We build welding cells for structural steel, and we keep waiting months for robots. I want our own six-axis welding robot arm, about 300 a year. It has to reach 2 m from its base axis to the wrist centre and carry 6 kg at the tool flange on top of the torch and the seam sensor. The torch should come back to within ±0.1 mm. The base should swing at least 150° either way at 150°/s or more, and each wrist axis should do 250°/s. If the control fails, the three big axes must run into something solid.

It bolts to our carriage with four M16 on a 335 mm square. The foot gets a 450 mm square, though connectors may hang out at the back. All dressed, it must stay under 320 kg, because that's what the hoist lifts. The torch is settled: 55 mm register, six M4 on a 64 mm circle, a 4 mm dowel, and a 24 mm cable with wire, current, gas and water in it. We weld at 400 A, 60% duty. The wire feeder is bought too: 7 kg with its straightener, 225 x 140 x 193 mm, four M6 on 130 x 60, and its case is live when we weld. The seam sensor weighs 1 kg. The cabinet and power source stand beside the cell.

The shop is full of spatter and grinding dust. The torch often goes inside a beam, and on the hired robots the torch cable keeps catching on the flanges. That must stop. I'd like the arm to cost us no more than €9,000 in parts and assembly, without feeder, torch, sensor and cabinet. How you make it and who supplies it is up to you.

The designer's answer:

The hard case is the arm stretched out level, with torch, sensor and 6 kg at the end. I put the shoulder 190 mm ahead of the base axis, make the lower arm 760 and the forearm 1,060, and set the forearm's line 205 above the elbow. That reaches 190 + 760 + √(205² + 1,060²) = 2,030 mm.

**Where the torch cable goes**

A cable slung over the forearm swings out whenever the wrist turns, and it meets the beam's flange first. So it goes inside, and everything from the elbow to the tool becomes hollow. The J4 gearbox has a 46 bore. In it a stainless liner with a 26 bore carries the 24 mm cable, 1 mm clear all round, and the motor leads pass outside the liner. At the tool the cable runs through a steel bush with a 27 bore.

A feeder on the floor would need several metres of torch cable, so it rides on the elbow. I place it behind J3, with its middle about 220 back. There it takes 7.1 × 9.81 × 0.22 = 15 N m off J3 when the forearm is level. Its case is live, so an acetal plate, bushes and caps separate it from the bracket.

**Holding the arm out**

Before the cables are counted, J2 has to hold about 1,026 N m and J3 about 325 N m, both estimates still to be tested. On top come some 4 kg of lines along the lower arm, 1.3 kg of torch cable and leads in the forearm, and a cable guard at the fork, for which I allow 2 kg. They add 9.81 × (4 × 0.5 + 1.3 × 1.26 + 2 × 1.66) = 68 N m to J2 and 9.81 × (1.3 × 0.5 + 2 × 0.9) = 24 N m to J3, which makes 1,094 and 349.

Ratios of 129 and 121 would give only 1,047 and 327 N m. So a 2 kW motor on a 145:1 cycloidal reducer gives J2 9.55 × 145 × 0.85 = 1,177 N m, and a 1 kW motor on 141:1 gives J3 3.18 × 141 × 0.85 = 381 N m. Both stay under the reducers' ratings of 1,225 and 412. A spring balancer would relieve J2, but it adds a cylinder and two pivots. By these estimates the motor just about holds without one, so for the price I leave it out.

J1 carries no weight in torque, only inertia: roughly 175 kg m² stretched out. The same 2 kW motor gives 9.55 × 101 × 0.8 = 770 N m, and 2,000 N m at peak. That is about 11 rad/s², or full speed in under 0.3 s. Planetary gearboxes would be cheaper, but 3 arcmin of play at the base is 1.8 mm at the wrist. J1 to J3 therefore get cycloidal reducers, and J4 and J5 strain-wave ones. At J1 to J4 their own output bearings carry the joints, so the lower arm can lie on one side without a second bearing.

Base, turret and lower arm are ductile iron. An aluminium lower arm of the same shape would be lighter but bend about 2.4 times as much (70 against 170 GPa). Beyond J3 every kilogram counts at a long lever, so those castings are A356. Strength isn't the issue there: the neck's waist, about 115 across with 6 mm walls, sees some 140 N m on 53 cm³, under 3 MPa.

**Two motors in the fork**

A motor in line with J4 would block the cable, so a 400 W motor sits below and drives the hollow gearbox by belt: 50 × 48/24 = 100:1, 85 N m. With the wrist bent square, J4 needs under 30.

The J5 and J6 motors could sit behind the elbow, but then two drive shafts would have to share the 46 bore with the liner. I lay two equal 200 W motors across the root of the fork instead. They cost J2 about 2.5 × 9.81 × 1.4 = 34 N m. J5 has a belt and a 50:1 unit rated 25 N m. It holds 9.81 × (5.6 × 0.27 + 6 × 0.10) = 21 N m. J6 goes through two belts, a mitre pair and a spur stage, about 40:1, and gives 6 N m. The sensor, 91 mm off the axis, asks for 0.9. J5's motion turns the J6 train too, and the controller corrects for it.

**Getting the lines past the joints**

The J1 motor stands beside the axis and drives a centre gear, which leaves the middle free for a 52 bore tube with eight lines. At J2 the bundle hangs in a free bow, 820 long, in a 42 mm sleeve. I want 3.5 × 42 = 147 mm of bend radius. The clamp in the lower arm stands on a 30° ramp that aims the bow out of its recess, and I estimate 150 at worst, too close to rely on: the bow must be worked out over J2's whole range. At J3 the bundle leaves on the axis, so the joint mainly twists it. The 70 mm² welding lead enters at the back of the turret.

J2 and J3 stop on polyurethane buffers on cast lugs. At J1 a fixed block would eat into the swing, so a dog pushes a slider, which can move 14.5 mm either way from its middle, onto a buffer. The stop comes 2° beyond ±175°.

**Making 300 a year**

A die for a lower arm almost a metre long can't be paid back at 300 a year, and welded boxes need jigs and stress relief before milling. The base, the arm's hollow bodies and the fork's covers, nine pieces in all, are therefore sand cast, with mostly 1.5° draft, 3 mm of stock on the seats and openings that hold the cores. The cable tube, the J6 cross shaft and the wrist's round caps and housings are turned from C45. The spur gears are hobbed from 16MnCr5 and case-hardened. The tool flange is 42CrMo4. Panels, motor plates and the bent brackets are laser cut. The driven pulleys and the J4 hub are turned aluminium, and cable guides turned acetal. Motors and their pulleys, reducers, mitre gears, belts, bearings and seals are bought. J1 and J2 share one motor type, J5 and J6 another.

**Putting it together**

The J1 reducer goes into the turret, and the turret onto the base. Its bolts and the cable tube come in from below, so this happens before anchoring. Then follow the J1 and J2 drives, lower arm, elbow, neck and fork. The wrist is built on the bench and goes between the cheeks whole. A cartridge with the J6 cross shaft slides in from the side, on a shim that sets the mitre gears. The motor plates slide ±2 mm to tension the belts. For service, eight screws free each fork cover, and grease plugs reach the gear rooms.

**Against the brief**

- Reach: met, 2,030 mm.
- Payload: not yet shown. By estimate, with its centre at the flange and the arm stretched out, J2 holds 1,094 of 1,177 N m and J3 349 of 381, or 93% and 92% of rating, with the cables and 2 kg of guard counted. That leaves little for speeding up, so the pose doesn't suit a fast cycle that goes on for long. The masses and efficiencies must be confirmed before release; if they fall short, J2 needs the balancer and J3 a larger drive. The high ratios hold J2 to 120°/s and J3 to 222°/s, where the brief sets no speed. The amplifiers limit these two to 3,000 and 980 N m. Peak torques are about twice the reducers' ratings or more, so the supplier must confirm them.
- Repeatability: to be tested. J6 keeps about 3 arcmin of play, which is 0.05 mm at a nozzle 54 mm off its axis.
- Swing: met at the joint, ±175°. The eight lines twist with it over only some 0.3 m, which their makers must confirm.
- Speeds: geared for 172°/s at the base and 294, 294 and 427°/s at the wrist. To be tested, since the base motor then turns at 2,900 rpm, above its rated 2,000, and those of J4 and J5 at 4,900 and 4,400, above their rated 3,000.
- Solid stops on the big axes: missed at J1; fitted at J2 and J3, where buffers, lugs and stop block must be worked out for the blow, then tested at speed. J1's is too weak: stretched out at 172°/s, the arm brings ½ × 175 × 3.0² = 790 J. Over 8 mm, half the buffer, that means 99 kN, and the dog, an M12 screw, shears at about 60. Dog, buffers and the thin walls behind them in the base must be resized for it and for the motor's push, which may take some of the 25° of spare swing. J4 to J6 rely on the controller.
- Carriage and torch interfaces: met. The base has four holes for M16 on 335, and the flange a 55 mm register, six M4 on 64 and a 4 mm dowel hole. The foot is 401 mm square, and the connector box hangs out at the back.
- Mass: met by estimate. By link, 53 + 104 + 51 + 41 + 21 + 2.5 + 5.6 = 278 kg. With the 5.3 kg of lines above and some 2 kg of guard that makes 285, and 35 kg are left for the other cables and the stronger J1 stop. My own budget was 243 kg, so I overran that.
- Feeder and sensor: both mounted, the feeder on four M6, 130 × 60. Its insulation is to be measured.
- Welding at 400 A, 60%: 310 A effective on 70 mm² is 4.4 A/mm². Heating is to be tested.
- Torch cable snagging: missed. It's still possible at the fork, which needs a guard and then a test in a beam. The cable is enclosed from J4 to the fork's root and again in the wrist. For about 0.4 m in between it lies open between the fork's cheeks, mostly in a mere sleeve, and it bows out over their tips when the wrist bends sharply. The thin sensor leads also loop outside at the wrist. A smooth guard must cover the open stretch, the bow and these leads, and be flexible past the fork's tips, where the wrist bends and turns; its shape has to be worked out, and it may cost some wrist bend.
- Spatter and dust: gasketed covers, seals and sleeves, to be tested.
- Cost: not costed, so the parts list must be priced before release. Sand castings, no balancer and shared motor types serve it.
- Volume: the casting and cutting routes suit 300 a year.

Other weak spots: the J2 bow stands out about 450 mm from the robot's middle plane, and the cell must leave that free. The sleeve at J3 leaves on a radius of only about 70, less than half of the 147 I want. The upper clamp must move down the arm and the bow grow wider, then be tried on the first arm. Milled rims of the castings need deburring by hand before paint.

The model that follows doesn't have the stronger J1 stop, the wider bow at J3 or the cable guard yet. All three hold up its release.

design.py (build123d, millimetres) builds the pieces and their assembly, and ends with product, the parts list, where each made piece names the folder of its shop programs. Its other words: bodies: what moves as one, the first standing still; joins: how the copies of a body hold; joints: a tree, each at 0 in the pose drawn; lifts_off: kept on by its weight, or free to be pulled out; stops: copies that meet at the end of a range; couples: gears, screws, belts and cables; cables: drawn only; order: each copy with the way it comes from, and how far; show: about six seconds of the product at work; stands: false if it is held, hung or bolted down; mounted: what a wall, door or bench holds; carries: the load of its use; yearly: how many are made in a year; spec: the ratings, loads, sizes and flows of such a product; drives: what moves each axis; tools: tool points with their payload; unit: two parts of one bought reducer or screw. Part 1 of 5:

FILE: design.py
"""Six-axis hollow-wrist arc welding robot, 2 m reach, with wire feeder, torch and seam sensor."""

import math
from bisect import bisect
from dataclasses import dataclass, replace
from functools import cache
from itertools import accumulate

from build123d import *


# ---------------------------------------------------------------- axes and pose
SHOULDER_OFFSET = 190  # J1 to J2, forward
SHOULDER_HEIGHT = 450
ARM_LENGTH = 760  # J2 to J3
ELBOW_OFFSET = 205  # J3 to the J4 line
FOREARM_LENGTH = 1060  # J3 to the wrist centre, along J4
FLANGE_DISTANCE = 100  # wrist centre to the tool flange
ARM_LEAN = 6  # J2, forward of plumb
FOREARM_DIP = 25  # J3, below square
FORK_ROLL = 30  # J4, near cheek up
WRIST_BEND = 118  # J5, down from straight

# Each link has a frame of its own: forward is -x, up is z, and the lower arm lies on the +y side.
ARM = Pos(-SHOULDER_OFFSET, 0, SHOULDER_HEIGHT) * Rot(0, -ARM_LEAN, 0)
ELBOW = ARM * Pos(0, 0, ARM_LENGTH) * Rot(0, -FOREARM_DIP, 0)
FORK = ELBOW * Pos(-FOREARM_LENGTH, 0, ELBOW_OFFSET) * Rot(-FORK_ROLL, 0, 0)
WRIST = FORK * Rot(0, -WRIST_BEND, 0)

# ---------------------------------------------------------------- shop standards
LEAD = 0.5  # lead-in chamfer of seats and spigots
FIT = 0.04  # play of a spigot in its H7 seat, taken off the spigot
PRESS = 0.05  # interference of a small pressed seat
RING_GRIP = 0.015  # interference of a bearing's ring in its N7 seat or on its k5 journal
STOCK = 3  # machining stock on castings
DRAFT = 1.5
PRINT = 30  # how far a cored opening runs past the casting
DRILL_POINT = 140
SLIP = 0.02  # play of a bearing's ring that slides into place
MASTER_D, MASTER_DEPTH = 4, 7  # reamed holes on both sides of a joint: at its zero they lie in line and take a two-pin gauge
PIN_D, PIN_LENGTH = 4, 12  # dowels that clock the tool
PITCH = {3: 0.5, 4: 0.7, 5: 0.8, 6: 1, 8: 1.25, 10: 1.5, 12: 1.75, 16: 2}
TAP_DRILL = {3: 2.5, 4: 3.3, 5: 4.2, 6: 5, 8: 6.8, 10: 8.5, 12: 10.2, 16: 14}
CLEARANCE = {3: 3.4, 4: 4.5, 5: 5.5, 6: 6.6, 8: 9, 10: 11, 12: 13.5, 16: 18}
HEAD = {3: 5.5, 4: 7, 5: 8.5, 6: 10, 8: 13, 10: 16, 12: 18, 16: 24}  # ISO 4762
SOCKET = {3: 2.5, 4: 3, 5: 4, 6: 5, 8: 6, 10: 8, 12: 10, 16: 14}
COUNTERBORE = {3: 6.5, 4: 8, 5: 10, 6: 11, 8: 15, 10: 18, 12: 20, 16: 26}

ADD, CUT = Mode.ADD, Mode.SUBTRACT
ORIGIN = Location()


# ---------------------------------------------------------------- places and patterns
def facing(way, x=0, y=0, z=0):
    """A place at x, y, z whose z axis looks along way."""
    across, out = {"+x": ((0, 1, 0), (1, 0, 0)), "-x": ((0, -1, 0), (-1, 0, 0)), "+y": ((1, 0, 0), (0, 1, 0)), "-y": ((1, 0, 0), (0, -1, 0)), "+z": ((1, 0, 0), (0, 0, 1)), "-z": ((1, 0, 0), (0, 0, -1))}[way]
    return Plane((x, y, z), x_dir=across, z_dir=out).location


def up(z):
    return Pos(0, 0, z)


def over(z):
    """The place at height z, looking back down."""
    return Pos(0, 0, z) * Rot(180, 0, 0)


def polar(radius, angle):
    return radius * math.cos(math.radians(angle)), radius * math.sin(math.radians(angle))


def circle_of(pcd, count, start=0):
    return tuple(polar(pcd / 2, start + 360 * k / count) for k in range(count))


def grid_of(width, height, x=0, y=0):
    return tuple((x + i * width / 2, y + j * height / 2) for i, j in ((1, 1), (-1, 1), (-1, -1), (1, -1)))


def flipped(points):
    """The same points for a face that looks the other way."""
    return tuple((x, -y, *rest) for x, y, *rest in points)


def rectangle(x0, y0, x1, y1, radius=0):
    return (x0, y0, radius), (x1, y0, radius), (x1, y1, radius), (x0, y1, radius)


def inset(corners, by):
    """The outline (x, y, corner radius) moved inward."""
    points = [Vector(c[0], c[1]) for c in corners]
    sense = math.copysign(1, sum(a.cross(b).Z for a, b in zip(points, points[1:] + points[:1])))
    moved = []
    for before, here, after, corner in zip(points[-1:] + points, points, points[1:] + points[:1], corners):
        a, b = (here - before).normalized(), (after - here).normalized()
        place = here + Vector(-a.Y - b.Y, a.X + b.X) * (sense * by / (1 + a.dot(b)))
        moved.append((place.X, place.Y, max(corner[2] - by * math.copysign(1, sense * a.cross(b).Z), 2) if corner[2] else 0))
    return tuple(moved)


def outline(corners):
    """The face inside a row of corners (x, y) or (x, y, radius)."""
    points, runs = [Vector(c[0], c[1]) for c in corners], []
    for before, here, after, corner in zip(points[-1:] + points, points, points[1:] + points[:1], corners):
        radius = corner[2] if len(corner) > 2 else 0
        a, b = (before - here).normalized(), (after - here).normalized()
        half = math.acos(max(-1, min(1, a.dot(b)))) / 2
        runs.append((here + a * (radius / math.tan(half)), here + (a + b).normalized() * (radius / math.sin(half) - radius), here + b * (radius / math.tan(half))) if radius else (here,))
    edges = []
    for run, following in zip(runs, runs[1:] + runs[:1]):
        if len(run) == 3:
            edges.append(Edge.make_three_point_arc(*run))
        if (following[0] - run[-1]).length > 1e-6:
            edges.append(Edge.make_line(run[-1], following[0]))
    face = Face(Wire(edges))
    return face if face.normal_at().Z > 0 else -face


def round_ends(a, radius_a, b, radius_b):
    """Corners of the outline that wraps two circles."""
    way = math.degrees(math.atan2(b[1] - a[1], b[0] - a[0]))
    open_by = math.degrees(math.acos((radius_a - radius_b) / math.dist(a, b)))
    corners = []
    for centre, radius, start, sweep in ((b, radius_b, way - open_by, 2 * open_by), (a, radius_a, way + open_by, 360 - 2 * open_by)):
        for k in range(3):
            x, y = polar(radius / math.cos(math.radians(sweep / 6)), start + sweep * (k + 0.5) / 3)
            corners.append((centre[0] + x, centre[1] + y, radius))
    return tuple(corners)


@dataclass(frozen=True)
class Bolts:
    """A group of cap screws. They go into the tapped face at z = 0 of at, and their heads bear at z = grip."""
    size: int
    length: int
    grip: float
    points: tuple
    at: Location = ORIGIN
    through: float = 0  # thickness of a piece that is tapped right through
    deep: float = 0  # thread depth, where a standard sets it

    @property
    def pitch(self):
        return PITCH[self.size]

    @property
    def depth(self):
        return self.through or self.deep or math.ceil(self.length - self.grip + 1.5 * self.pitch)

    @property
    def drilled(self):
        return self.through or self.depth + math.ceil(2.5 * self.pitch)

    @property
    def mouths(self):
        return [self.at * Pos(x, y) for x, y in self.points]

    @property
    def heads(self):
        return [mouth * up(self.grip) for mouth in self.mouths]

    @property
    def threads(self):
        return [{"male": False, "d": self.size, "pitch": self.pitch, "from": list(m.position), "to": list((m * up(-self.depth)).position)} for m in self.mouths]

    def on(self, place):
        return replace(self, at=place * self.at)

    def seen_from(self, place):
        return self.on(place.inverse())


@dataclass(frozen=True)
class Seat:
    """A round machined recess, depth into the face at z = 0 of at."""
    at: Location
    d: float
    depth: float
    lead: float = LEAD


@dataclass(frozen=True)
class Land:
    """A flat machined face at z = 0 of at: all that stands within corners, up to height, is milled away."""
    at: Location
    corners: tuple
    height: float = 2 * STOCK


@dataclass(frozen=True)
class Round:
    """A turned piece about z: outside and inside are rows of (diameter, z where it ends), from z = start."""
    start: float
    outside: tuple
    inside: tuple = ()
    lead: float = LEAD
    cone: tuple = ()  # lead-in for a seal's lip, outside: z of the edge, diameter there, length

    def flank(self, steps, sign):
        """Points (radius, z) along the outside (sign 1) or the bore (-1), with each sharp edge chamfered."""
        points, z0 = [], self.start
        for k, (d, z1) in enumerate(steps):
            drops = [sign * (d - steps[j][0]) / 2 if 0 <= j < len(steps) else math.inf for j in (k - 1, k + 1)]
            first, last = (self.lead if drop > 1.5 * self.lead else 0 for drop in drops)
            for z, way, lead in ((z0, 1, first), (z1, -1, last)):
                small, length = self.cone[1:] if lead and sign > 0 and self.cone[:1] == (z,) else (d - 2 * sign * lead, lead)
                points += [(small / 2, z), (d / 2, z + way * length)][::way] if lead else [(d / 2, z)]
            z0 = z1
        return points

    @property
    def end(self):
        return self.outside[-1][1]

    @property
    def profile(self):
        return self.flank(self.outside, 1) + (self.flank(self.inside, -1)[::-1] if self.inside else [(0, self.end), (0, self.start)])


# ---------------------------------------------------------------- features, used inside BuildPart
def pad(at, corners, height, draft=0, mode=ADD):
    """Extrudes an outline along z of at; with draft it narrows as it goes."""
    if draft:
        loft([at * outline(corners), at * up(height) * outline(inset(corners, abs(height) * math.tan(math.radians(draft))))], ruled=True, mode=mode)
    else:
        extrude(at * outline(corners), amount=height, dir=Plane(at).z_dir, mode=mode)


def side_pad(corners, y0, y1, draft=DRAFT, mode=ADD):
    """A pad whose outline (x, z, radius) stands at y0 and runs to y1."""
    pad(facing("-y", y=y0), corners, y0 - y1, draft, mode)


def spun(at, corners, mode=ADD):
    """Revolves an outline of (radius, z) about z of at."""
    revolve(at * Plane.XZ.location * outline(corners), Axis(at.position, Plane(at).z_dir), mode=mode)


def boss(at, d, height, draft=0, mode=ADD):
    spun(at, [(0, 0), (d / 2, 0), (d / 2 - abs(height) * math.tan(math.radians(draft)), height), (0, height)], mode)


def holes(places, d, depth):
    with Locations(*places):
        Cylinder(d / 2, depth, align=(Align.CENTER, Align.CENTER, Align.MAX), mode=CUT)


def dowel_hole(at, d, depth):
    spun(at, [(0, 0), (d / 2, 0), (d / 2, -depth), (d / 2 - 0.1, -depth), (d / 2 - 0.1, -depth - 1), (0, -depth - 1)], CUT)


def master_holes(*places):
    holes(places, MASTER_D, MASTER_DEPTH)


def tapped(*groups):
    for bolts in groups:
        major, minor = bolts.size / 2, TAP_DRILL[bolts.size] / 2
        point = minor / math.tan(math.radians(DRILL_POINT / 2))
        below = [(0, -bolts.depth)] if bolts.through else [(minor, -bolts.depth), (minor, -bolts.drilled), (0, -bolts.drilled - point)]
        hole = Solid.revolve(Plane.XZ.location * outline([(0, 0), (major, 0), (major, -bolts.depth), *below]), 360, Axis.Z)
        add([hole.moved(mouth) for mouth in bolts.mouths], mode=CUT)


def cleared(bolts, sunk=0, below=0):
    """Clearance holes under the heads, with counterbores that are sunk deep."""
    holes(bolts.heads, CLEARANCE[bolts.size], bolts.grip + below)
    if sunk:
        holes([head * up(sunk) for head in bolts.heads], COUNTERBORE[bolts.size], sunk)


def machined(*cuts):
    for cut in cuts:
        if isinstance(cut, Land):
            pad(cut.at, cut.corners, cut.height, mode=CUT)
        else:
            r = cut.d / 2
            mouth = [(r + cut.lead, 0), (r, -cut.lead)] if cut.lead else [(r, 0)]
            spun(cut.at, [(0, 0), *mouth, (r, -cut.depth), (0, -cut.depth)], CUT)


def disc(d):
    return rectangle(-d / 2, -d / 2, d / 2, d / 2, d / 2)


# ---------------------------------------------------------------- flowing bodies
def section(x, y0, y1, z0, z1, n, mid, slope):
    """The outline across X at x: y0 to y1 wide at height mid, z0 to z1 high. n (above, below): 2 an ellipse, 6 nearly square. Both halves lean in from mid by slope."""
    y, half, edges = (y0 + y1) / 2, (y1 - y0) / 2, []
    for high, power in zip((z1 - mid, z0 - mid), n):
        lean = min(slope * abs(high), 0.6 * half)
        turns = [k * math.pi / 400 for k in range(401)]
        rise = [abs(math.sin(t)) ** (2 / power) if 0 < k < 400 else 0 for k, t in enumerate(turns)]
        fine = [(x, y + (half - lean * r) * math.copysign(abs(math.cos(t)) ** (2 / power), math.cos(t)), mid + high * r) for t, r in zip(turns, rise)]
        run = [0, *accumulate(math.dist(a, b) for a, b in zip(fine, fine[1:]))]
        spots = [(bisect(run, s := run[-1] * k / 12) - 1, s) for k in range(1, 12)]
        points = [Vector(fine[0]), *(Vector(fine[i]) + (Vector(fine[i + 1]) - Vector(fine[i])) * ((s - run[i]) / (run[i + 1] - run[i])) for i, s in spots), Vector(fine[-1])]
        ways = [Vector(0, -lean, way * high).normalized() * (run[-1] / 12) for way in (1, -1)]
        edges.append(Edge.make_spline(points, ways, parameters=list(range(13)), scale=False))
    return Wire(edges)


def barrel(row, depth):
    """Rows that close an end like a barrel about z, which narrows at its tip."""
    x, y0, y1, z0, z1, above, below, mid = row
    y, rows = (y0 + y1) / 2, []
    for f in (0.12, 0.2, 0.3, 0.4, 0.5, 0.6, 0.7, 0.8, 0.87, 0.93, 0.97, 0.99, 1):
        fz = 1 - (1 - f) ** 4 * 1.3
        rows.append((x + depth * (1 - math.sqrt(1 - f * f)), y + (y0 - y) * f, y + (y1 - y) * f, mid + (z0 - mid) * fz, mid + (z1 - mid) * fz, above, below, mid))
    return rows


def even(rows):
    """Rows at even steps, on curves that pass through the given ones and never overshoot them."""
    steps = [math.hypot(b[0] - a[0], max(abs(v - u) for u, v in zip(a[1:5], b[1:5]))) for a, b in zip(rows, rows[1:])]
    rates = [[(v - u) / h for u, v in zip(a, b)] for a, b, h in zip(rows, rows[1:], steps)]
    slopes = [rates[0], *([2 * p * q / (p + q) if p * q > 0 else 0 for p, q in zip(a, b)] for a, b in zip(rates, rates[1:])), rates[-1]]
    out, count = [], min(max(round(sum(steps) / 18), 14), 44)
    for i in range(count):
        s, k = i * sum(steps) / (count - 1), 0
        while k < len(steps) - 1 and s > steps[k]:
            s, k = s - steps[k], k + 1
        t, h = s / steps[k], steps[k]
        out.append([(1 + 2 * t) * (1 - t) ** 2 * a + t * (1 - t) ** 2 * h * p + t * t * (3 - 2 * t) * b + t * t * (t - 1) * h * q for a, b, p, q in zip(rows[k], rows[k + 1], slopes[k], slopes[k + 1])])
    return out


UPRIGHT = Plane((0, 0, 0), x_dir=(0, 0, 1), z_dir=(0, 1, 0))  # rows: z, x0, x1, y0, y1
LYING = Plane.XY  # rows: x, y0, y1, z0, z1


def body(rows, at, mid=0, wall=0, start=0, end=0):
    """A smooth solid through rows (place, from, to, below, above, fullness above, fullness below), widest at mid.
    start and end close it with barrels of that radius; with wall it is the room inside."""
    rows = [(*row, mid) for row in rows]
    if wall:
        slope = lambda k, i: (rows[min(k + 1, len(rows) - 1)][i] - rows[max(k - 1, 0)][i]) / (rows[min(k + 1, len(rows) - 1)][0] - rows[max(k - 1, 0)][0])
        rows = [(r[0], *(r[i] + wall * math.hypot(1, slope(k, i)) * (1 if i % 2 else -1) for i in range(1, 5)), *r[5:]) for k, r in enumerate(rows)]
    if start:
        rows = barrel((rows[0][0] + wall, *rows[0][1:]), start - wall) + rows[1:]
    if end:
        rows = rows[:-1] + barrel((rows[-1][0] - wall, *rows[-1][1:]), wall - end)[::-1]
    rows = even(rows)
    near = [(rows[max(k - 1, 0)], rows[min(k + 1, len(rows) - 1)]) for k in range(len(rows))]
    steep = [min(math.hypot(1, max(abs(b[1] - a[1]), abs(b[2] - a[2])) / (b[0] - a[0])), 4) for a, b in near]
    return Solid.make_loft([at * section(*r[:5], r[5:7], r[7], math.tan(math.radians(DRAFT)) * s) for r, s in zip(rows, steep)])


# ---------------------------------------------------------------- bought drives: sizes
@dataclass(frozen=True)
class Plug:
    """A keyed round plug that screws onto a socket of the same thread."""
    d: int
    length: int
    thread: int
    pitch: float
    stub: int  # length of the socket's thread
    grams: int


LARGE_PLUG, MEDIUM_PLUG, SMALL_PLUG = Plug(32, 44, 27, 1.5, 10, 90), Plug(22, 28, 18, 1, 7, 35), Plug(13, 18, 10, 1, 5, 10)
ANGLED_HEIGHT, ANGLED_REACH = 11, 14
ANGLED_OUTLET = facing("-y", 0, -ANGLED_REACH, ANGLED_HEIGHT)


@dataclass(frozen=True)
class Servo:
    """An AC servo motor with brake and absolute encoder. The flange's face lies on z = 0 and the shaft points up."""
    name: str
    grams: int
    frame: int
    pilot: int
    pilot_height: int
    pcd: int
    screw: int
    flange: float
    stator: int  # each length is taken from the flange's face
    brake: int
    length: int
    cap: int
    shaft: int
    shaft_length: int
    key: int
    key_length: int
    plugs: tuple  # power and brake, encoder
    rear_sockets: bool = False

    def bolts(self, length, through=0):
        return Bolts(self.screw, length, self.flange, circle_of(self.pcd, 4, 45), over(0), through)

    @property
    def sockets(self):
        if self.rear_sockets:
            return [facing("-z", x, -12, -self.length) for x in (9, -9)]
        return [facing("+x", self.frame / 2 + 2, 0, -(self.stator + self.brake) / 2), facing("+x", self.cap / 2 + 2, 0, -(self.brake + self.length) / 2)]

    @property
    def shoulder(self):
        return up(self.pilot_height + 1)

    @property
    def key_seat(self):
        return Pos(self.shaft / 2 - 0.6 * self.key, 0, self.shaft_length - 2 - self.key_length / 2) * Rot(0, 90, 0)

    @property
    def keyway(self):
        """How far a hub's keyway reaches from the axis."""
        return self.shaft / 2 + 0.4 * self.key + 0.3

    def end_screw(self, length, grip):
        return Bolts(6, length, grip, ((0, 0),), up(self.shaft_length), deep=16)


# The shafts of the two larger motors stand in their reducers' grease.
BIG_MOTOR = Servo("2 kW, 9.55 N m, 130 frame, shaft oil seal", 9400, 130, 110, 5, 145, 8, 14, 105, 145, 185, 102, 22, 55, 6, 40, (LARGE_PLUG, MEDIUM_PLUG))
MID_MOTOR = Servo("1 kW, 3.18 N m, 80 frame, shaft oil seal", 3900, 80, 70, 3, 90, 5, 8, 92, 126, 156, 74, 19, 35, 6, 25, (MEDIUM_PLUG, SMALL_PLUG))
J4_MOTOR = Servo("400 W, 1.27 N m, 60 frame", 1700, 60, 50, 3, 70, 4, 7.5, 76, 104, 138, 56, 14, 30, 5, 16, (MEDIUM_PLUG, SMALL_PLUG))
WRIST_MOTOR = Servo("200 W, 0.64 N m, 60 frame", 1250, 60, 50, 3, 70, 4, 7.5, 54, 82, 108, 56, 11, 30, 4, 16, (SMALL_PLUG, SMALL_PLUG), True)


@dataclass(frozen=True)
class Reducer:
    """A reducer on its own output bearing. Its flange seats on z = 0, the spigot lies below and the output looks up."""
    name: str
    grams: tuple  # case, output, input and one main bearing
    d: int
    flange: int
    spigot: int
    spigot_length: int
    body: int
    body_top: int
    output: int
    output_face: int
    race: int  # outside and inside of the main bearings
    journal: int
    bore: int
    case_bolts: Bolts
    output_bolts: Bolts
    lid: int = 0  # rear wall of a hollow unit, in which its input runs
    rings: tuple = ()  # bores of the O-rings in the flange's face and in the output's

    @property
    def bearing_width(self):
        return (self.race - self.journal) / 2

    @property
    def bearings(self):
        """Heights of the front and the rear main bearing."""
        return self.body_top - 5 - self.bearing_width, self.lid + 2 - self.spigot_length

    @property
    def ring_seats(self):
        return [ORIGIN, over(self.output_face)]


J1_REDUCER = Reducer("hollow cycloidal reducer, size 100, 36.75 to 1, 980 N m", (7200, 9600, 1100, 800), 250, 24, 212, 20, 210, 42, 180, 50, 194, 166, 80, Bolts(10, 40, 24, circle_of(230, 12, 5)), Bolts(12, 40, 22, circle_of(140, 9), up(50)), 6, (214, 100))
J2_REDUCER = Reducer("cycloidal reducer, size 125, 145 to 1, 1225 N m", (3900, 8450, 490, 530), 221, 18, 188, 22, 186, 30, 160, 38, 170, 146, 24, Bolts(8, 35, 18, circle_of(204, 16, 11.25)), Bolts(12, 45, 24, circle_of(126, 12, 15), up(38)), 0, (190, 102))
J3_REDUCER = Reducer("cycloidal reducer, size 42, 141 to 1, 412 N m", (1800, 3830, 250, 210), 159, 16, 133, 20, 132, 28, 116, 36, 122, 104, 20, Bolts(6, 30, 16, circle_of(146, 16, 11.25)), Bolts(10, 35, 20, circle_of(88, 9, 10), up(36)), 0, (135, 68))
J4_REDUCER = Reducer("sealed hollow strain wave gearbox, size 40, 50 to 1, 137 N m, bore 46", (4600, 1330, 1190, 280), 175, 14, 140, 40, 140, 26, 118, 30, 128, 108, 55, Bolts(6, 25, 14, circle_of(158, 12, 15)), Bolts(6, 16, 9, circle_of(88, 12, 15), up(30), deep=9), 6)
J5_REDUCER = Reducer("strain wave reducer, flat unit 20, 50 to 1, 25 N m", (400, 170, 120, 30), 86, 7, 68, 14, 68, 13, 56, 16, 62, 52, 25, Bolts(4, 16, 7, circle_of(77, 8, 22.5)), Bolts(5, 16, 9, circle_of(44, 6), up(16)), 2)
J1_STAGE, J2_RATIO, J3_RATIO, J4_STAGE, J5_STAGE = 36.75, 145, 141, 50, 50
RUN = 0.06  # play of what turns inside a bought unit
OUTPUT_SEAL_WIDTH = 4
CORD, RING_DEPTH = 1.5, 1.2  # of the O-rings and their grooves: they are squeezed 20%


def turned(shape, at=ORIGIN, mode=ADD):
    spun(at, shape.profile, mode)


def round_piece(shape):
    with BuildPart() as piece:
        turned(shape)
    return piece.part


def hexagon(across):
    return tuple(polar(across / math.sqrt(3), 60 * k) for k in range(6))


def socket_stub(at, plug):
    """A socket for a plug, on a square base that is sunk into what carries it."""
    pad(at, rectangle(-plug.d / 2, -plug.d / 2, plug.d / 2, plug.d / 2, 2), -2 - plug.d / 16)
    boss(at, plug.thread, plug.stub)


def motor_section(motor, less=0):
    """The frame, with its corners cut back to clear the screws."""
    half = motor.frame / 2 - less
    short = (motor.pcd / 2 - HEAD[motor.screw] / 2 - 1) * math.sqrt(2) - motor.frame / 2
    return tuple((x * c - y * s, x * s + y * c, motor.frame / 16) for c, s in ((1, 0), (0, 1), (-1, 0), (0, -1)) for x, y in ((half, -short + 0.4 * less), (half, short - 0.4 * less)))


def make_motor_stator(motor):
    half, bell = motor.frame / 2, motor.frame / 8
    with BuildPart() as stator:
        pad(ORIGIN, rectangle(-half, -half, half, half, motor.frame / 12), -motor.flange)
        pad(ORIGIN, motor_section(motor), -motor.flange - bell)
        pad(ORIGIN, motor_section(motor, 1), -motor.stator)
        turned(Round(0, ((motor.pilot - FIT, motor.pilot_height),)))
        holes([up(-motor.flange - 4)], motor.frame / 2 + 1, motor.stator)
        holes([motor.shoulder], motor.shaft + 4 + RUN, motor.stator)
        cleared(motor.bolts(0))
    return stator.part


def make_motor_brake(motor):
    with BuildPart() as brake:
        pad(up(-motor.stator), motor_section(motor), motor.stator - motor.brake)
        holes([up(-motor.stator - 8)], 0.7 * motor.frame + 2, 6)
        holes([up(-motor.stator)], motor.shaft + RUN, motor.brake)
        if not motor.rear_sockets:
            socket_stub(motor.sockets[0], motor.plugs[0])
    return brake.part


def make_motor_encoder(motor):
    r, back = motor.cap / 2, -motor.length
    with BuildPart() as encoder:
        spun(ORIGIN, [(r - 4, -motor.brake), (r, -motor.brake), (r, back, r / 8), (0, back), (0, back + 5), (r - 4, back + 5)])
        holes([over(back) * Pos(x, y) for x, y in circle_of(1.5 * r, 4, 45)], r / 7, 2)
        for at, plug in list(zip(motor.sockets, motor.plugs))[0 if motor.rear_sockets else 1:]:
            socket_stub(at, plug)
    return encoder.part


def make_motor_rotor(motor):
    """Shaft with its magnets, brake disc and encoder disc."""
    disc_at, brake_at = -motor.brake - 8, -motor.stator - 13
    steps = ((0.6 * motor.cap, disc_at + 2), (motor.shaft, brake_at), (0.7 * motor.frame, brake_at + 4), (motor.shaft, -motor.stator + 0.1), (motor.frame / 2, -motor.flange - 4.1), (motor.shaft + 4, motor.pilot_height + 1), (motor.shaft - 0.01, motor.shaft_length))
    with BuildPart() as rotor:
        turned(Round(disc_at, steps))
        pad(motor.key_seat, key_outline(motor), motor.key, mode=CUT)
        if motor.shaft > 15:
            tapped(motor.end_screw(0, 0))
    return rotor.part


def key_outline(motor):
    return rectangle(-motor.key_length / 2, -motor.key / 2, motor.key_length / 2, motor.key / 2, motor.key / 2)


def make_key(motor):
    """Parallel key, DIN 6885 A."""
    with BuildPart() as key:
        pad(ORIGIN, key_outline(motor), motor.key)
    return key.part


def keyway(motor, z0, z1):
    pad(up(z0), rectangle(0, -motor.key / 2, motor.keyway, motor.key / 2), z1 - z0, mode=CUT)


def make_plug(plug):
    ring = plug.stub + 3
    with BuildPart() as piece:
        turned(Round(0, ((plug.d, ring), (0.86 * plug.d, 0.75 * plug.length), (0.72 * plug.d, plug.length))))
        holes([over(0)], plug.thread, plug.stub)
        holes([Pos(x, y, ring) for x, y in circle_of(1.06 * plug.d, 12)], plug.d / 8, ring)
    return piece.part


def make_angled_plug():
    """The small plug with its lead to the side, toward -y."""
    plug, ring = SMALL_PLUG, SMALL_PLUG.stub + 1
    with BuildPart() as piece:
        turned(Round(0, ((plug.d, ring), (plug.d - 2, ANGLED_HEIGHT + 5))))
        boss(ANGLED_OUTLET, 9, -ANGLED_REACH)
        holes([over(0)], plug.thread, plug.stub)
    return piece.part


def ring_groove(at, bore):
    spun(at, rectangle(bore / 2 - 0.3, 0, bore / 2 + CORD + 0.3, RING_DEPTH), CUT)


def motor_seats(land, motor, depth):
    """The room of the O-ring under a motor's flange, and the seat of its pilot."""
    return Seat(land.at, motor.pilot + 2 * CORD + 0.8, RING_DEPTH, 0), Seat(land.at * up(-RING_DEPTH), motor.pilot, depth - RING_DEPTH, 0.3)


def make_o_ring(bore):
    with BuildPart() as ring:
        Torus((bore + CORD) / 2, CORD / 2)
    return ring.part


def reducer_case(unit, inside):
    lid = ((unit.bore + RUN, unit.lid - unit.spigot_length),) if unit.lid else ()
    with BuildPart() as case:
        turned(Round(-unit.spigot_length, ((unit.spigot - FIT, 0), (unit.d, unit.flange), (unit.body, unit.body_top)), (*lid, *inside, (unit.race, unit.body_top))))
        cleared(unit.case_bolts)
        for bore in unit.rings[:1]:
            ring_groove(unit.ring_seats[0], bore)
    return case.part


def make_cycloid_case(unit):
    """The case, with the ring of pins between its bearings."""
    front, rear = unit.bearings
    return reducer_case(unit, ((unit.race, rear + unit.bearing_width), (unit.race - 8, front)))


def make_cycloid_carrier(unit):
    """The carrier with its cranks and the two lobed discs."""
    front, rear = unit.bearings
    first, last = rear + unit.bearing_width + 0.1, front - 0.1
    discs = ((unit.race - 9, (first + last) / 2 - 1), (unit.journal, (first + last) / 2 + 1), (unit.race - 9, last))
    with BuildPart() as carrier:
        turned(Round(rear, ((unit.journal, first), *discs, (unit.journal, unit.body_top - 4.9), (unit.output - FIT, unit.output_face)), ((unit.bore + 0.5, unit.output_face),)))
        tapped(unit.output_bolts)
        ring_groove(unit.ring_seats[1], unit.rings[1])
    return carrier.part


def flexspline(unit):
    return unit.journal - 8


def make_wave_case(unit):
    """The case with the circular spline."""
    return reducer_case(unit, ((flexspline(unit) + 0.5, unit.bearings[0]),))


def make_wave_output(unit, pilot=None):
    """The output flange with the flexspline."""
    front, rear = unit.bearings
    outside = ((flexspline(unit), front + 0.1), (unit.journal, unit.body_top - 4.9), (unit.output - FIT, unit.output_face))
    with BuildPart() as output:
        turned(Round(rear - 1, outside, ((flexspline(unit) - 3, front), (unit.bore + RUN, unit.output_face)), 0.3))
        tapped(unit.output_bolts)
        if pilot:
            machined(pilot)
    return output.part


def make_main_bearing(unit):
    a, b, width = unit.journal / 2 + RUN / 2, unit.race / 2, unit.bearing_width
    with BuildPart() as bearing:
        spun(ORIGIN, rectangle(a, 0, b, width, 0.4))
        for z in (0, width):
            spun(up(z), rectangle(a + 0.3 * width, -0.1 * width, b - 0.3 * width, 0.1 * width), CUT)
    return bearing.part


def make_lip_seal(shaft, outside, width):
    """Radial shaft seal, DIN 3760 A; its lip presses on the shaft."""
    a, b = shaft / 2, outside / 2
    wall = (b - a) / 4
    with BuildPart() as seal:
        spun(ORIGIN, [(b, 0), (b, width), (a + wall, width), (a - 0.48 * wall, 0.3 * width), (a + wall, 0.15 * width), (a + 2 * wall, 0.7 * width), (b - wall, 0.7 * width), (b - wall, 0)])
    return seal.part


# ---------------------------------------------------------------- base
BASE_D = 356
BASE_HEIGHT = 146
BASE_WALL = 11
FOOT_THICK = 22
FOOT_PITCH = 335  # four M16 anchors, which come with the foundation
FOOT_LUG = 33  # radius round each anchor
FOOT_WAIST = 188
GUSSET_THICK, GUSSET_APART, GUSSET_TOP = 12, 52, 72
BOX_END, BOX_WIDTH, BOX_HEIGHT, BOX_ROUND = 318, 260, 126, 14
PANEL_RIM = 17
DECK_UNDER, DECK_TOP = 81, 93
DECK_BOSS = 204
TURRET_FACE = 148  # height of the turret's underside
J1_AT = over(TURRET_FACE)
J1_OUTPUT_Z = TURRET_FACE - J1_REDUCER.output_face
DECK_SEAT = J1_OUTPUT_Z - J1_REDUCER.output_bolts.grip
TUBE_D, TUBE_BORE = 60, 52  # guard tube of the harness in J1
PILOT_DEPTH = 4

BASE_BOTTOM = Land(over(0), rectangle(-215, -215, BOX_END + 15, 215, 10))
BASE_RIM = Land(up(BASE_HEIGHT), disc(BASE_D + 6))
BASE_DECK = Land(up(J1_OUTPUT_Z + PILOT_DEPTH), disc(DECK_BOSS + 4))
BASE_PILOT = Seat(BASE_DECK.at, J1_REDUCER.output, PILOT_DEPTH)
BASE_DECK_UNDER = Land(over(DECK_SEAT), disc(DECK_BOSS - 16))
BASE_TUBE_SEAT = Seat(over(DECK_SEAT), TUBE_D, J1_REDUCER.output_bolts.grip)
BASE_BACK = Land(facing("+x", BOX_END, 0, BOX_HEIGHT / 2), rectangle(-BOX_WIDTH / 2 - 8, -BOX_HEIGHT / 2 - 8, BOX_WIDTH / 2 + 8, BOX_HEIGHT / 2 + 8, 5))
ANCHORS = Bolts(16, 60, FOOT_THICK - 2, grid_of(FOOT_PITCH, FOOT_PITCH))
ANCHOR_SEATS = [Seat(head * up(4), 34, 4, 0) for head in ANCHORS.heads]
DOWELS = [over(0) * Pos(-FOOT_PITCH / 2 + 38, y) for y in (-FOOT_PITCH / 2 - 17, FOOT_PITCH / 2 + 17)]
DOWEL_D = 12
FIXTURE_HOLE = 9
BASE_FIXTURE = circle_of(268, 4, 45)  # holes in the deck that hold the casting on the mill
ZERO_LUG, ZERO_PIN, ZERO_PIN_AT = (170, 212, 44), 6, 200  # a lug on the base and a block on the turret are pinned to master J1
GASKET, REBATE = 1.5, 1  # foam gaskets lie in rebates and are squeezed 33%; the covers bear on metal
BASE_REBATE = Land(BASE_BACK.at * up(-REBATE), rectangle(-115, -50, 115, 50, 16), REBATE)
PANEL_THICK = 4
PANEL_BOLTS = Bolts(5, 12, PANEL_THICK, grid_of(BOX_WIDTH - 22, BOX_HEIGHT - 22) + ((0, BOX_HEIGHT / 2 - 9), (0, 9 - BOX_HEIGHT / 2)), BASE_BACK.at)
RATING_PLATE = (90, 76, 1)
RATING_LAND = Land(facing("-y", BOX_END - 50, -BOX_WIDTH / 2 + 2, 58), rectangle(-47, -40, 47, 40, 4))
RATING_BOLTS = Bolts(3, 5, RATING_PLATE[2], grid_of(RATING_PLATE[0] - 10, RATING_PLATE[1] - 10), RATING_LAND.at)
CLAMP, CLAMP_BORE, CLAMP_PITCH = (71, 30, 58), 40, 52  # harness clamp DIN 3015-1, at both ends of each moving length
CLAMP_BOLTS = Bolts(6, 60, CLAMP[2] - 8, ((-CLAMP_PITCH / 2, 0), (CLAMP_PITCH / 2, 0)))
CLAMP_SEAT = rectangle(-38, -17, 38, 17, 6)
BASE_CLAMP_LAND = Land(facing("-z", 129, 0, 62) * Rot(0, 0, 90), CLAMP_SEAT)
J1_DRAIN = Bolts(10, 8, 0, ((0, -41),), BASE_DECK_UNDER.at, through=J1_REDUCER.output_bolts.grip)  # old grease leaves under the reducer, through a hose to the panel
# J1's stop: a dog under the turret pushes a slider along its slot onto a buffer, so that the turret stops 2 degrees past either end of its range
J1_DOG = Bolts(12, 25, 0, ((136, 0),), J1_AT)
SLIDER, SLIDER_X, SLIDER_TRAVEL, SLIDER_PLAY = (30, 25, 42), -145, 14.5, 0.6
J1_BUFFER, SLOT_CORNER = 16, 5
SLIDER_AT = Pos(SLIDER_X, 0, BASE_HEIGHT - SLIDER[2])
SLOT_SIDE, SLOT_END = (SLIDER[0] + SLIDER_PLAY) / 2, SLIDER[1] / 2 + SLIDER_TRAVEL + J1_BUFFER
BASE_STOP_SLOT = Land(SLIDER_AT, rectangle(-SLOT_SIDE, -SLOT_END, SLOT_SIDE, SLOT_END, SLOT_CORNER), SLIDER[2])
J1_BUFFERS = [SLIDER_AT * Pos(J1_BUFFER / 2 - SLOT_SIDE, side * (SLOT_END - J1_BUFFER / 2)) for side in (-1, 1)]


@cache
def base_skin():
    corner, half = FOOT_PITCH / 2 + FOOT_LUG, BOX_WIDTH / 2 + 2
    side = [(corner, -corner, FOOT_LUG), (corner, -corner + 80, 40), (FOOT_WAIST, -corner + 104, 40), (FOOT_WAIST, corner - 104, 40), (corner, corner - 80, 40)]
    foot = [(x * c - y * s, x * s + y * c, r) for c, s in ((1, 0), (0, 1), (-1, 0), (0, -1)) for x, y, r in side]
    r, top, bore = BASE_D / 2, BASE_HEIGHT + STOCK, BASE_D / 2 - BASE_WALL - 3
    with BuildPart() as base:
        pad(up(-STOCK), rectangle(100, -half, BOX_END + STOCK + 2, half), BOX_HEIGHT + STOCK, 1.2)
        fillet([e for e in base.faces().sort_by(Axis.Z)[-1].edges() if abs(e.center().Y) > 1], BOX_ROUND)
        pad(up(-STOCK), foot, FOOT_THICK + STOCK, 3)
        spun(ORIGIN, [(0, 0), (r + 7, 0), (r + 7, FOOT_THICK + 1), (r + 1, FOOT_THICK + 7, 6), (r - 2, top), (0, top)])
        pad(up(BOX_HEIGHT - 3), rectangle(ZERO_LUG[0], -ZERO_LUG[2] / 2, ZERO_LUG[1], ZERO_LUG[2] / 2, 8), BASE_HEIGHT - BOX_HEIGHT + 1, 3)
        reach = FOOT_PITCH / math.sqrt(2) - 6
        levels = ((FOOT_THICK - 4, reach + 6, GUSSET_THICK + 3), (FOOT_THICK + 20, r + 18, GUSSET_THICK + 1), (GUSSET_TOP, r - 5, GUSSET_THICK - 2))
        gusset = Solid.make_loft([(up(z) * outline(rectangle(r - 15, -thick / 2, end, thick / 2, 3))).outer_wire() for z, end, thick in levels], ruled=True)
        add([gusset.moved(Rot(0, 0, turn) * Pos(0, side * GUSSET_APART / 2)) for turn in (45, 135, 225, 315) for side in (-1, 1)])
        seat = J1_OUTPUT_Z + PILOT_DEPTH + STOCK  # the cup in which the reducer's case turns
        spun(ORIGIN, [(0, seat), (DECK_BOSS / 2 - 2, seat, 2), (DECK_BOSS / 2 + 2, DECK_TOP, 5), (bore - 2, DECK_TOP, 8), (bore, top + 1), (0, top + 1)], CUT)
        for inner, height in ((SLIDER_X + 24, SLIDER_AT.position.Z + 8), (SLIDER_X + 3, top)):  # the slider's bed, and the abutments of its buffers
            pad(up(DECK_TOP - 2), rectangle(-166, -SLOT_END - 11, inner, SLOT_END + 11, 5), height - DECK_TOP + 2, DRAFT)
    return base.part


@cache
def base_room():
    """The cable room under the deck and in the connector box."""
    r, half, seat = BASE_D / 2 - BASE_WALL, BOX_WIDTH / 2 - BASE_WALL, DECK_SEAT - STOCK
    with BuildPart() as room:
        pad(up(-PRINT), rectangle(r + BASE_WALL, -half - 1, BOX_END - PANEL_RIM, half + 1, 8), PRINT + BOX_HEIGHT - BASE_WALL, 1.2)
        fillet(room.faces().sort_by(Axis.Z)[-1].edges(), 4)
        pad(up(-PRINT), rectangle(90, -half + 6, r + 40, half - 6, 8), PRINT + DECK_UNDER - 2, 1.2)
        spun(ORIGIN, [(0, -PRINT), (r + 1, -PRINT), (r - 2, DECK_UNDER, 8), (DECK_BOSS / 2 - 4, DECK_UNDER, 5), (DECK_BOSS / 2 - 10, seat), (TUBE_D / 2 - 4, seat), (TUBE_D / 2 - 5, DECK_TOP + 30), (0, DECK_TOP + 30)])
        pad(facing("+x", BOX_END - 30, 0, BOX_HEIGHT / 2), rectangle(-half + 8, -BOX_HEIGHT / 2 + PANEL_RIM, half - 8, BOX_HEIGHT / 2 - PANEL_RIM, 12), 30 + PRINT)
        pad(BASE_CLAMP_LAND.at * up(STOCK), inset(CLAMP_SEAT, 1), -25, mode=CUT)
    return room.part


def make_base():
    with BuildPart() as base:
        add(base_skin())
        add(base_room(), mode=CUT)
        machined(BASE_BOTTOM, BASE_RIM, BASE_DECK, BASE_PILOT, BASE_DECK_UNDER, BASE_TUBE_SEAT, BASE_BACK, BASE_REBATE, RATING_LAND, BASE_CLAMP_LAND, BASE_STOP_SLOT, *ANCHOR_SEATS)
        cleared(ANCHORS)
        cleared(J1_REDUCER.output_bolts.on(J1_AT))
        holes(DOWELS, DOWEL_D, FOOT_THICK + 1)
        holes([Pos(x, y, DECK_TOP + 1) for x, y in BASE_FIXTURE], FIXTURE_HOLE, DECK_TOP - DECK_UNDER + 2)
        dowel_hole(Pos(ZERO_PIN_AT, 0, BASE_HEIGHT), ZERO_PIN, 14)
        tapped(PANEL_BOLTS, RATING_BOLTS, J1_DRAIN, CLAMP_BOLTS.on(BASE_CLAMP_LAND.at))
    return base.part


def make_j1_stop_slider():
    with BuildPart() as slider:
        Box(*SLIDER, align=(Align.CENTER, Align.CENTER, Align.MIN))
    return slider.part


# ---------------------------------------------------------------- stops of J2 and J3
J2_FORWARD, J2_BACK, J3_UP, J3_DOWN, OVERRUN = 165, 70, 170, 85, 2  # the ranges from plumb and from square; the buffers are met so many degrees later
STOP_DRAFT, STOP_ROOT = 1, 30  # each lug rises from this y


@dataclass(frozen=True)
class Stop:
    """A cast lug about a joint, with a round buffer on each flank. The striker on the lower arm is 2 x half wide, and meets them along from the axis and at y."""
    centre: tuple
    ways: tuple  # of the lower arm at both ends, from +x toward +z; the lug lies anticlockwise of the first
    half: float
    along: float
    y: float
    d: int
    height: int
    stud: Bolts

    def flank(self, end, along):
        """x and z of a point on a flank, at the lug's root."""
        off = self.half + self.height - (self.y - STOP_ROOT) * math.tan(math.radians(STOP_DRAFT))
        return tuple(map(sum, zip(self.centre, polar(along, self.ways[end]), polar(off, self.ways[end] + (90, -90)[end]))))

    @property
    def top(self):
        return self.y + self.d / 2 + 1.5

    @property
    def seats(self):
        places = [Pos(self.centre[0], self.y, self.centre[1]) * Rot(0, -way, 0) * Pos(self.along, 0, side * (self.half + self.height)) for way, side in zip(self.ways, (1, -1))]
        return [places[0] * Rot(180 + STOP_DRAFT, 0, 0), places[1] * Rot(-STOP_DRAFT, 0, 0)]

    @property
    def studs(self):
        return [self.stud.on(seat) for seat in self.seats]


J2_STOP = Stop((-SHOULDER_OFFSET, SHOULDER_HEIGHT), (90 + J2_FORWARD + OVERRUN, 90 - J2_BACK - OVERRUN), 100, 98, 129, 32, 16, Bolts(8, 12, 0, ((0, 0),)))
J3_STOP = Stop((0, 0), (J3_UP + OVERRUN - 90, 270 - J3_DOWN - OVERRUN), 22, 93.5, 80, 25, 16, Bolts(6, 12, 0, ((0, 0),)))


def make_buffer(stop):
    return round_piece(Round(-stop.stud.length, ((stop.stud.size, 0), (stop.d, stop.height))))


# ---------------------------------------------------------------- turret
TURRET_ROWS = [  # z, front, back, near, far, fullness far, fullness near
    (TURRET_FACE - STOCK, -186, 186, -186, 186, 2, 2),
    (175, -191, 184, -184, 180, 2, 2.05),
    (205, -202, 177, -180, 160, 2.1, 2.2),
    (240, -222, 166, -176, 112, 2.4, 2.4),
    (275, -241, 146, -170, 76, 3, 2.6),
    (310, -259, 68, -162, 65, 4, 2.9),
    (338, -272, 8, -152, 62, 5, 3.2),
    (378, -290, -32, -139, 60, 5, 3.9),
    (418, -302, -60, -129, 59, 5, 4.7),
    (SHOULDER_HEIGHT + 116, -306, -74, -124, 58, 5, 5.2),
]
SHOULDER_RADIUS = 116
TURRET_WALL = 11
TURRET_DECK = 218
TURRET_BACK, TURRET_FENCE = -50, -116  # the column's back and the side wall's inner face, round the J1 motor
J2_FACE, J2_MOTOR_FACE = 62, -35
J2_AT = facing("+y", -SHOULDER_OFFSET, J2_FACE, SHOULDER_HEIGHT)
J2_MOTOR_AT = facing("+y", -SHOULDER_OFFSET, J2_MOTOR_FACE, SHOULDER_HEIGHT) * Rot(0, 0, 70)
TEARDROP = ((-265, 555, 86), (-293, 440, 100), (-215, 298, 200), (-124, 234, 22), (-90, 310, 180), (-88, 530, 92))
GEAR_MODULE, CENTRE_TEETH, PINION_TEETH = 2, 77, 28
J1_MOTOR_WAY = 70
J1_MOTOR_XY = polar(GEAR_MODULE * (CENTRE_TEETH + PINION_TEETH) / 2, J1_MOTOR_WAY)
J1_MOTOR_FACE = 236
J1_MOTOR_AT = facing("-z", *J1_MOTOR_XY, J1_MOTOR_FACE)
GEAR_ROOM_TOP = 203
J1_SEAL = (TUBE_D, 80, 8)
# Two slings go to the eyes, with the arm folded back so that its weight lies between them; a third round the J4 barrel keeps it upright.
EYE_AT = Pos(56, -137, 326)
FAR_EYE_AT = Pos(-66, 172, 228) * Rot(0, 0, 90)
FORK_PAD = rectangle(0, 182, 62, 248, 8)  # for a transport bracket on each side
FORK_PAD_Y = -188
SOCKET_NOOK = rectangle(72, 178, 215, 252, 12)
SOCKET_NOOK_Y = -132
J2_LUG = ((*J2_STOP.flank(0, 78), 4), (*J2_STOP.flank(0, 135), 4), (TURRET_BACK + 2, 314, 12), (*J2_STOP.flank(1, 118), 4), (*J2_STOP.flank(1, 78), 4))  # the far eye screws in under it
TURRET_PORTS = (-134, 294), (-12, 256)  # cable ways: x and z in the teardrop, y and z in the column's back
PORT_D = 42

TURRET_BOTTOM = Land(J1_AT, disc(380))
TURRET_J1_SEAT = Seat(J1_AT, J1_REDUCER.spigot, J1_REDUCER.spigot_length + 2)
TURRET_SEAL_LAND = Land(over(GEAR_ROOM_TOP), disc(96))
TURRET_SEAL_SEAT = Seat(over(GEAR_ROOM_TOP), J1_SEAL[1], J1_SEAL[2])
TURRET_TUBE_HOLE = Seat(over(GEAR_ROOM_TOP + J1_SEAL[2]), TUBE_D + 4, TURRET_DECK - GEAR_ROOM_TOP, 0)
TURRET_J1_LAND = Land(Pos(*J1_MOTOR_XY, J1_MOTOR_FACE), rectangle(-70, -70, 70, 70, 31.5))
TURRET_J1_RING, TURRET_J1_PILOT = motor_seats(TURRET_J1_LAND, BIG_MOTOR, 7)
TURRET_PINION_WAY = Seat(TURRET_J1_LAND.at * up(-7), 68, 52, 0)
TURRET_WASHER_WAY = Seat(TURRET_J1_LAND.at * up(-59), 38, 9, 0)
TURRET_J2_LAND = Land(J2_AT, disc(2 * SHOULDER_RADIUS))
TURRET_J2_SEAT = Seat(J2_AT, J2_REDUCER.spigot, J2_REDUCER.spigot_length + 2)
TURRET_MOTOR_LAND = Land(J2_MOTOR_AT * over(0), disc(178))
TURRET_MOTOR_RING, TURRET_MOTOR_PILOT = motor_seats(TURRET_MOTOR_LAND, BIG_MOTOR, 24)
TURRET_EYE_LAND = Land(EYE_AT, rectangle(-28, -28, 28, 28, 10))
TURRET_EYE_SEAT = Seat(FAR_EYE_AT * up(5), 38, 5, 0)
EYE_BOLT = Bolts(16, 27, 0, ((0, 0),), EYE_AT)
FAR_EYE_BOLT = replace(EYE_BOLT, at=FAR_EYE_AT)
TURRET_PAD_LAND = Land(facing("-y", y=FORK_PAD_Y), inset(FORK_PAD, -4))

FORK_PAD_HOLES = Bolts(8, 12, 0, grid_of(30, 26, 31, 219), TURRET_PAD_LAND.at)
FAR_PAD_LAND = Land(facing("+y", y=-FORK_PAD_Y), flipped(TURRET_PAD_LAND.corners))
FAR_PAD_HOLES = replace(FORK_PAD_HOLES, points=flipped(FORK_PAD_HOLES.points), at=FAR_PAD_LAND.at)
TURRET_CLAMP_LAND = Land(Pos(146, 111, J1_MOTOR_FACE), rectangle(-46, -19, 42, 19))  # on an ear beside the J1 motor
TURRET_MASTER = facing("-x", -SHOULDER_OFFSET - 113, 45, SHOULDER_HEIGHT)
TURRET_NOOK_LAND = Land(facing("-y", y=SOCKET_NOOK_Y), rectangle(78, 188, 150, 246, 6))
SOCKET_AT = facing("+x", 126, SOCKET_NOOK_Y - 26, 226)
SOCKET_BOLTS = Bolts(5, 10, 3, ((110, 214), (110, 238)), TURRET_NOOK_LAND.at)
SOCKET_WAY = Seat(facing("-y", 86, SOCKET_NOOK_Y, 230), 12, 22, 0)
DRESS_PAD = rectangle(58, -96, 140, -8, 10)
TURRET_DRESS_LAND = Land(up(TURRET_DECK + 4), inset(DRESS_PAD, -2))
DRESS_BOLTS = Bolts(6, 14, 4, ((122, -80), (122, -36)), TURRET_DRESS_LAND.at)
ZERO_FACE, ZERO_BLOCK = 186, (25, ZERO_LUG[2], 20)
ZERO_BLOCK_AT = Pos(ZERO_FACE, 0, TURRET_FACE + 6)
ZERO_BOLTS = Bolts(4, 35, ZERO_BLOCK[0], ((-14, 0), (14, 0)), facing("+x", z=ZERO_BLOCK[2] / 2), through=15)
TURRET_ZERO_LAND = Land(over(TURRET_FACE + 30), rectangle(ZERO_FACE, -38, ZERO_FACE + 24, 38, 10), 30)
J1_MOTOR_BOLTS, J2_MOTOR_BOLTS = BIG_MOTOR.bolts(25).on(J1_MOTOR_AT), BIG_MOTOR.bolts(25).on(J2_MOTOR_AT)
J2_GREASE = Bolts(10, 8, 0, ((0, 74),), TURRET_MOTOR_LAND.at, through=26)
TURRET_FIXTURE = ((156, -6), (150, 30), (128, 72), (-38, 127))  # holes in the deck that hold the casting on the mill
J1_GREASE = Bolts(10, 8, 0, ((72, -48),), TURRET_DRESS_LAND.at, through=26)


@cache
def turret_valley():
    """The open room behind the column, where the J1 motor stands."""
    with BuildPart() as valley:
        pad(up(TURRET_DECK), rectangle(TURRET_BACK, TURRET_FENCE, 230, 230, 26), 215)
        fillet(valley.faces().sort_by(Axis.Z)[0].edges(), 10)
    return valley.part


@cache
def turret_skin():
    x, y = J1_MOTOR_XY
    with BuildPart() as turret:
        add(body(TURRET_ROWS, UPRIGHT, end=SHOULDER_RADIUS))
        add(turret_valley(), mode=CUT)
        boss(J2_AT * up(-50), 2 * SHOULDER_RADIUS - 5, 50 + STOCK, 1)
        pad(up(182), rectangle(x - 68, y - 68, x + 68, y + 68, 34), J1_MOTOR_FACE + STOCK - 182)
        pad(up(TURRET_DECK - 5), DRESS_PAD, 9 + STOCK)
        side_pad(J2_LUG, STOP_ROOT, J2_STOP.top, STOP_DRAFT)
        pad(TURRET_CLAMP_LAND.at * up(-18), rectangle(-52, -17, 38, 17, 6), 18 + STOCK)
        eye = FAR_EYE_AT.position
        side_pad(((eye.X - 22, eye.Z + 4, 4), (eye.X - 22, eye.Z - 44, 20), (eye.X + 22, eye.Z - 44, 20), (eye.X + 22, eye.Z + 4, 4)), 110, eye.Y + 21)
        side_pad(rectangle(33, 262, 79, EYE_AT.position.Z + STOCK, 5), TURRET_FENCE - 2, -160)
        side_pad(FORK_PAD, -150, FORK_PAD_Y - STOCK)
        side_pad(FORK_PAD, y + 72, STOCK - FORK_PAD_Y)
        side_pad(((2, 184, 8), (60, 184, 8), (60, J1_MOTOR_FACE - 1, 2), (2, J1_MOTOR_FACE - 1, 2)), y + 60, y + 74)
        for side in (-1, 1):
            side_pad(rectangle(176, TURRET_FACE + 4, ZERO_FACE + STOCK, TURRET_FACE + 29, 3), 0, side * (ZERO_LUG[2] / 2 + 1))
        side_pad(SOCKET_NOOK, SOCKET_NOOK_Y - 2, -200, -3, CUT)
        side_pad(TEARDROP, J2_MOTOR_FACE - STOCK, -190, -DRAFT, CUT)
    return turret.part


@cache
def turret_rooms():
    """The hollow of the skirt and the column with the J1 gear room, and the grease room behind the J2 reducer."""
    x, y = J1_MOTOR_XY
    with BuildPart() as room:
        add(body([(TURRET_FACE - 12, *TURRET_ROWS[0][1:]), *TURRET_ROWS[1:5], (305, -257, 120, -163, 66, 4, 2.9), (340, -273, 110, -151, 62, 5, 3.2)], UPRIGHT, wall=TURRET_WALL))
        pad(up(TURRET_DECK - TURRET_WALL - 2), rectangle(TURRET_BACK - TURRET_WALL - 2, -240, 240, 240), 200, mode=CUT)
        spun(ORIGIN, [(0, 100), (J1_REDUCER.d / 2 + 2, 100), (J1_REDUCER.d / 2 + 4, TURRET_DECK - 2, 24), (0, TURRET_DECK - 2)], CUT)
        boss(Pos(x, y, 100), 96, 130, mode=CUT)
        boss(Pos(*J1_DOG.points[0], 100), 28, 88, mode=CUT)
        side_pad(rectangle(-12, 166, 230, 260, 20), SOCKET_NOOK_Y + 22, -220, 0, CUT)
        side_pad(inset(TEARDROP, -TURRET_WALL - 3), J2_MOTOR_FACE + 8, -220, 0, CUT)
        r, seal = J1_REDUCER.spigot / 2 - STOCK, GEAR_ROOM_TOP - STOCK
        spun(ORIGIN, [(0, TURRET_FACE - PRINT - 10), (178, TURRET_FACE - PRINT - 10), (178, TURRET_FACE - 9), (r, TURRET_FACE - 9), (r - 2, GEAR_ROOM_TOP + 3, 10), (52, GEAR_ROOM_TOP + 3), (46, seal), (TUBE_D / 2 - 2, seal), (TUBE_D / 2 - 3, TURRET_DECK + 1), (0, TURRET_DECK + 1)])
        boss(facing("-y", TURRET_PORTS[0][0], 0, TURRET_PORTS[0][1]), PORT_D, 60, DRAFT)
        boss(facing("+x", TURRET_BACK - 30, *TURRET_PORTS[1]), PORT_D, 31)
    with BuildPart() as grease:
        r, floor = J2_REDUCER.spigot / 2 - STOCK, J2_MOTOR_FACE + 20 - J2_FACE
        spun(J2_AT, [(0, 10), (r + 0.5, 10), (r - 2, floor, 8), (0, floor)])
    return room.part, grease.part


def make_turret():
    with BuildPart() as turret:
        add(turret_skin())
        add(turret_rooms(), mode=CUT)
        machined(TURRET_BOTTOM, TURRET_J1_SEAT, TURRET_SEAL_LAND, TURRET_SEAL_SEAT, TURRET_TUBE_HOLE, TURRET_ZERO_LAND)
        machined(TURRET_J1_LAND, TURRET_J1_RING, TURRET_J1_PILOT, TURRET_PINION_WAY, TURRET_WASHER_WAY, TURRET_EYE_LAND, TURRET_EYE_SEAT, TURRET_DRESS_LAND, TURRET_CLAMP_LAND)
        machined(TURRET_J2_LAND, TURRET_J2_SEAT, TURRET_MOTOR_LAND, TURRET_MOTOR_RING, TURRET_MOTOR_PILOT, TURRET_PAD_LAND, FAR_PAD_LAND, TURRET_NOOK_LAND, SOCKET_WAY)
        holes([Pos(x, y, TURRET_DECK + 1) for x, y in TURRET_FIXTURE], FIXTURE_HOLE, TURRET_DECK - TURRET_FACE + 2)
        tapped(J1_REDUCER.case_bolts.on(J1_AT), J2_REDUCER.case_bolts.on(J2_AT), J1_MOTOR_BOLTS, J2_MOTOR_BOLTS)
        tapped(EYE_BOLT, FORK_PAD_HOLES, SOCKET_BOLTS, DRESS_BOLTS, J1_GREASE, J2_GREASE, ZERO_BOLTS.on(ZERO_BLOCK_AT))
        tapped(FAR_EYE_BOLT, FAR_PAD_HOLES, J1_DOG, *J2_STOP.studs, CLAMP_BOLTS.on(TURRET_CLAMP_LAND.at))
        master_holes(TURRET_MASTER)
    return turret.part


def make_zero_block():
    length, width, height = ZERO_BLOCK
    with BuildPart() as block:
        pad(ORIGIN, rectangle(0, -width / 2, length, width / 2), height)
        holes([Pos(ZERO_PIN_AT - ZERO_FACE, 0, height)], ZERO_PIN, height)
        cleared(ZERO_BOLTS)
    return block.part


# ---------------------------------------------------------------- lower arm
ARM_ROWS = [  # z, front, back, inner, outer, fullness outside, fullness inside
    (-116, -116, 116, 104, 198, 4.5, 6),
    (70, -103, 103, 105, 198, 4.5, 6),
    (160, -85, 85, 108, 196, 4, 5.5),
    (280, -79, 79, 109, 193, 4, 5.5),
    (400, -74, 74, 109, 191, 4, 5.5),
    (520, -71, 71, 109, 189, 4, 5.5),
    (640, -74, 74, 108, 188, 4, 5.5),
    (710, -83, 83, 106, 188, 4.5, 6),
    (ARM_LENGTH + 88, -88, 88, 104, 188, 4.5, 6),
]
ARM_MID = 146  # the widest line, and the parting
ARM_WALL = 8
ARM_FACE = J2_FACE + J2_REDUCER.output_face - PILOT_DEPTH
ARM_J2_AT, ARM_J3_AT = facing("+y", y=J2_FACE), facing("+y", y=J2_FACE + J2_REDUCER.output_face - J3_REDUCER.output_face, z=ARM_LENGTH)
ARM_HUBS = ((0, J2_REDUCER, ARM_J2_AT, 196), (ARM_LENGTH, J3_REDUCER, ARM_J3_AT, 148))  # height, reducer, its place, boss
ARM_RECESSES = round_ends((0, 0), 84, (0, 135), 42), round_ends((0, ARM_LENGTH), 62, (0, ARM_LENGTH - 125), 38)
ARM_PLUGS = [facing("-y", 0, 111, z) for z in (210, 592)]
PLUG_HOLE, PLUG_D = 30, 38
ARM_LUG = (81, 147)  # heights between which the lugs at the foot strike the buffers of J2
STOP_BLOCK = (2 * J3_STOP.half, 25, 30)  # strikes those of J3; it sits in a slot, whose walls take the blow
STOP_BLOCK_AT = facing("-y", 0, ARM_FACE + 1, ARM_LENGTH - J3_STOP.along)
ARM_STOP_SLOT = Land(STOP_BLOCK_AT, rectangle(-J3_STOP.half - 0.2, -22, J3_STOP.half + 0.2, 19, 5))
STOP_BOLTS = Bolts(8, 30, 20, ((-11, 0), (11, 0)))
ARM_MASTERS = [facing("-x", -116, 130), facing("+x", 86.5, 130, ARM_LENGTH - 20)]
ARM_HUB_LANDS = [Land(facing("-y", 0, ARM_FACE, z), disc(d + 4)) for z, _, _, d in ARM_HUBS]
ARM_PILOTS = [Seat(facing("-y", 0, ARM_FACE, z), unit.output, PILOT_DEPTH) for z, unit, _, _ in ARM_HUBS]
ARM_BOLT_LANDS = [Land(at * up(unit.output_face + unit.output_bolts.grip), disc(unit.output - 4)) for _, unit, at, _ in ARM_HUBS]
HUB_RELIEFS, HUB_RELIEF_DEPTH = (94, 62), 8  # grease room in the middle of each hub
HUB_GREASE = [Bolts(10, 8, 0, ((-d / 2 + 15, 0), (d / 2 - 15, 0)), land.at, through=unit.output_bolts.grip - HUB_RELIEF_DEPTH) for d, land, (_, unit, _, _) in zip(HUB_RELIEFS, ARM_BOLT_LANDS, ARM_HUBS)]
RAMP_SLOPE, RAMP_RISE = 30, 14  # the lower harness clamp stands on a ramp, which aims the J2 loop out of the recess
RAMP_FOOT = Pos(0, 0, 100) * ARM_BOLT_LANDS[0].at
ARM_RAMP_LAND = Land(RAMP_FOOT * up(RAMP_RISE) * Rot(RAMP_SLOPE, 0, 0), inset(CLAMP_SEAT, -4))
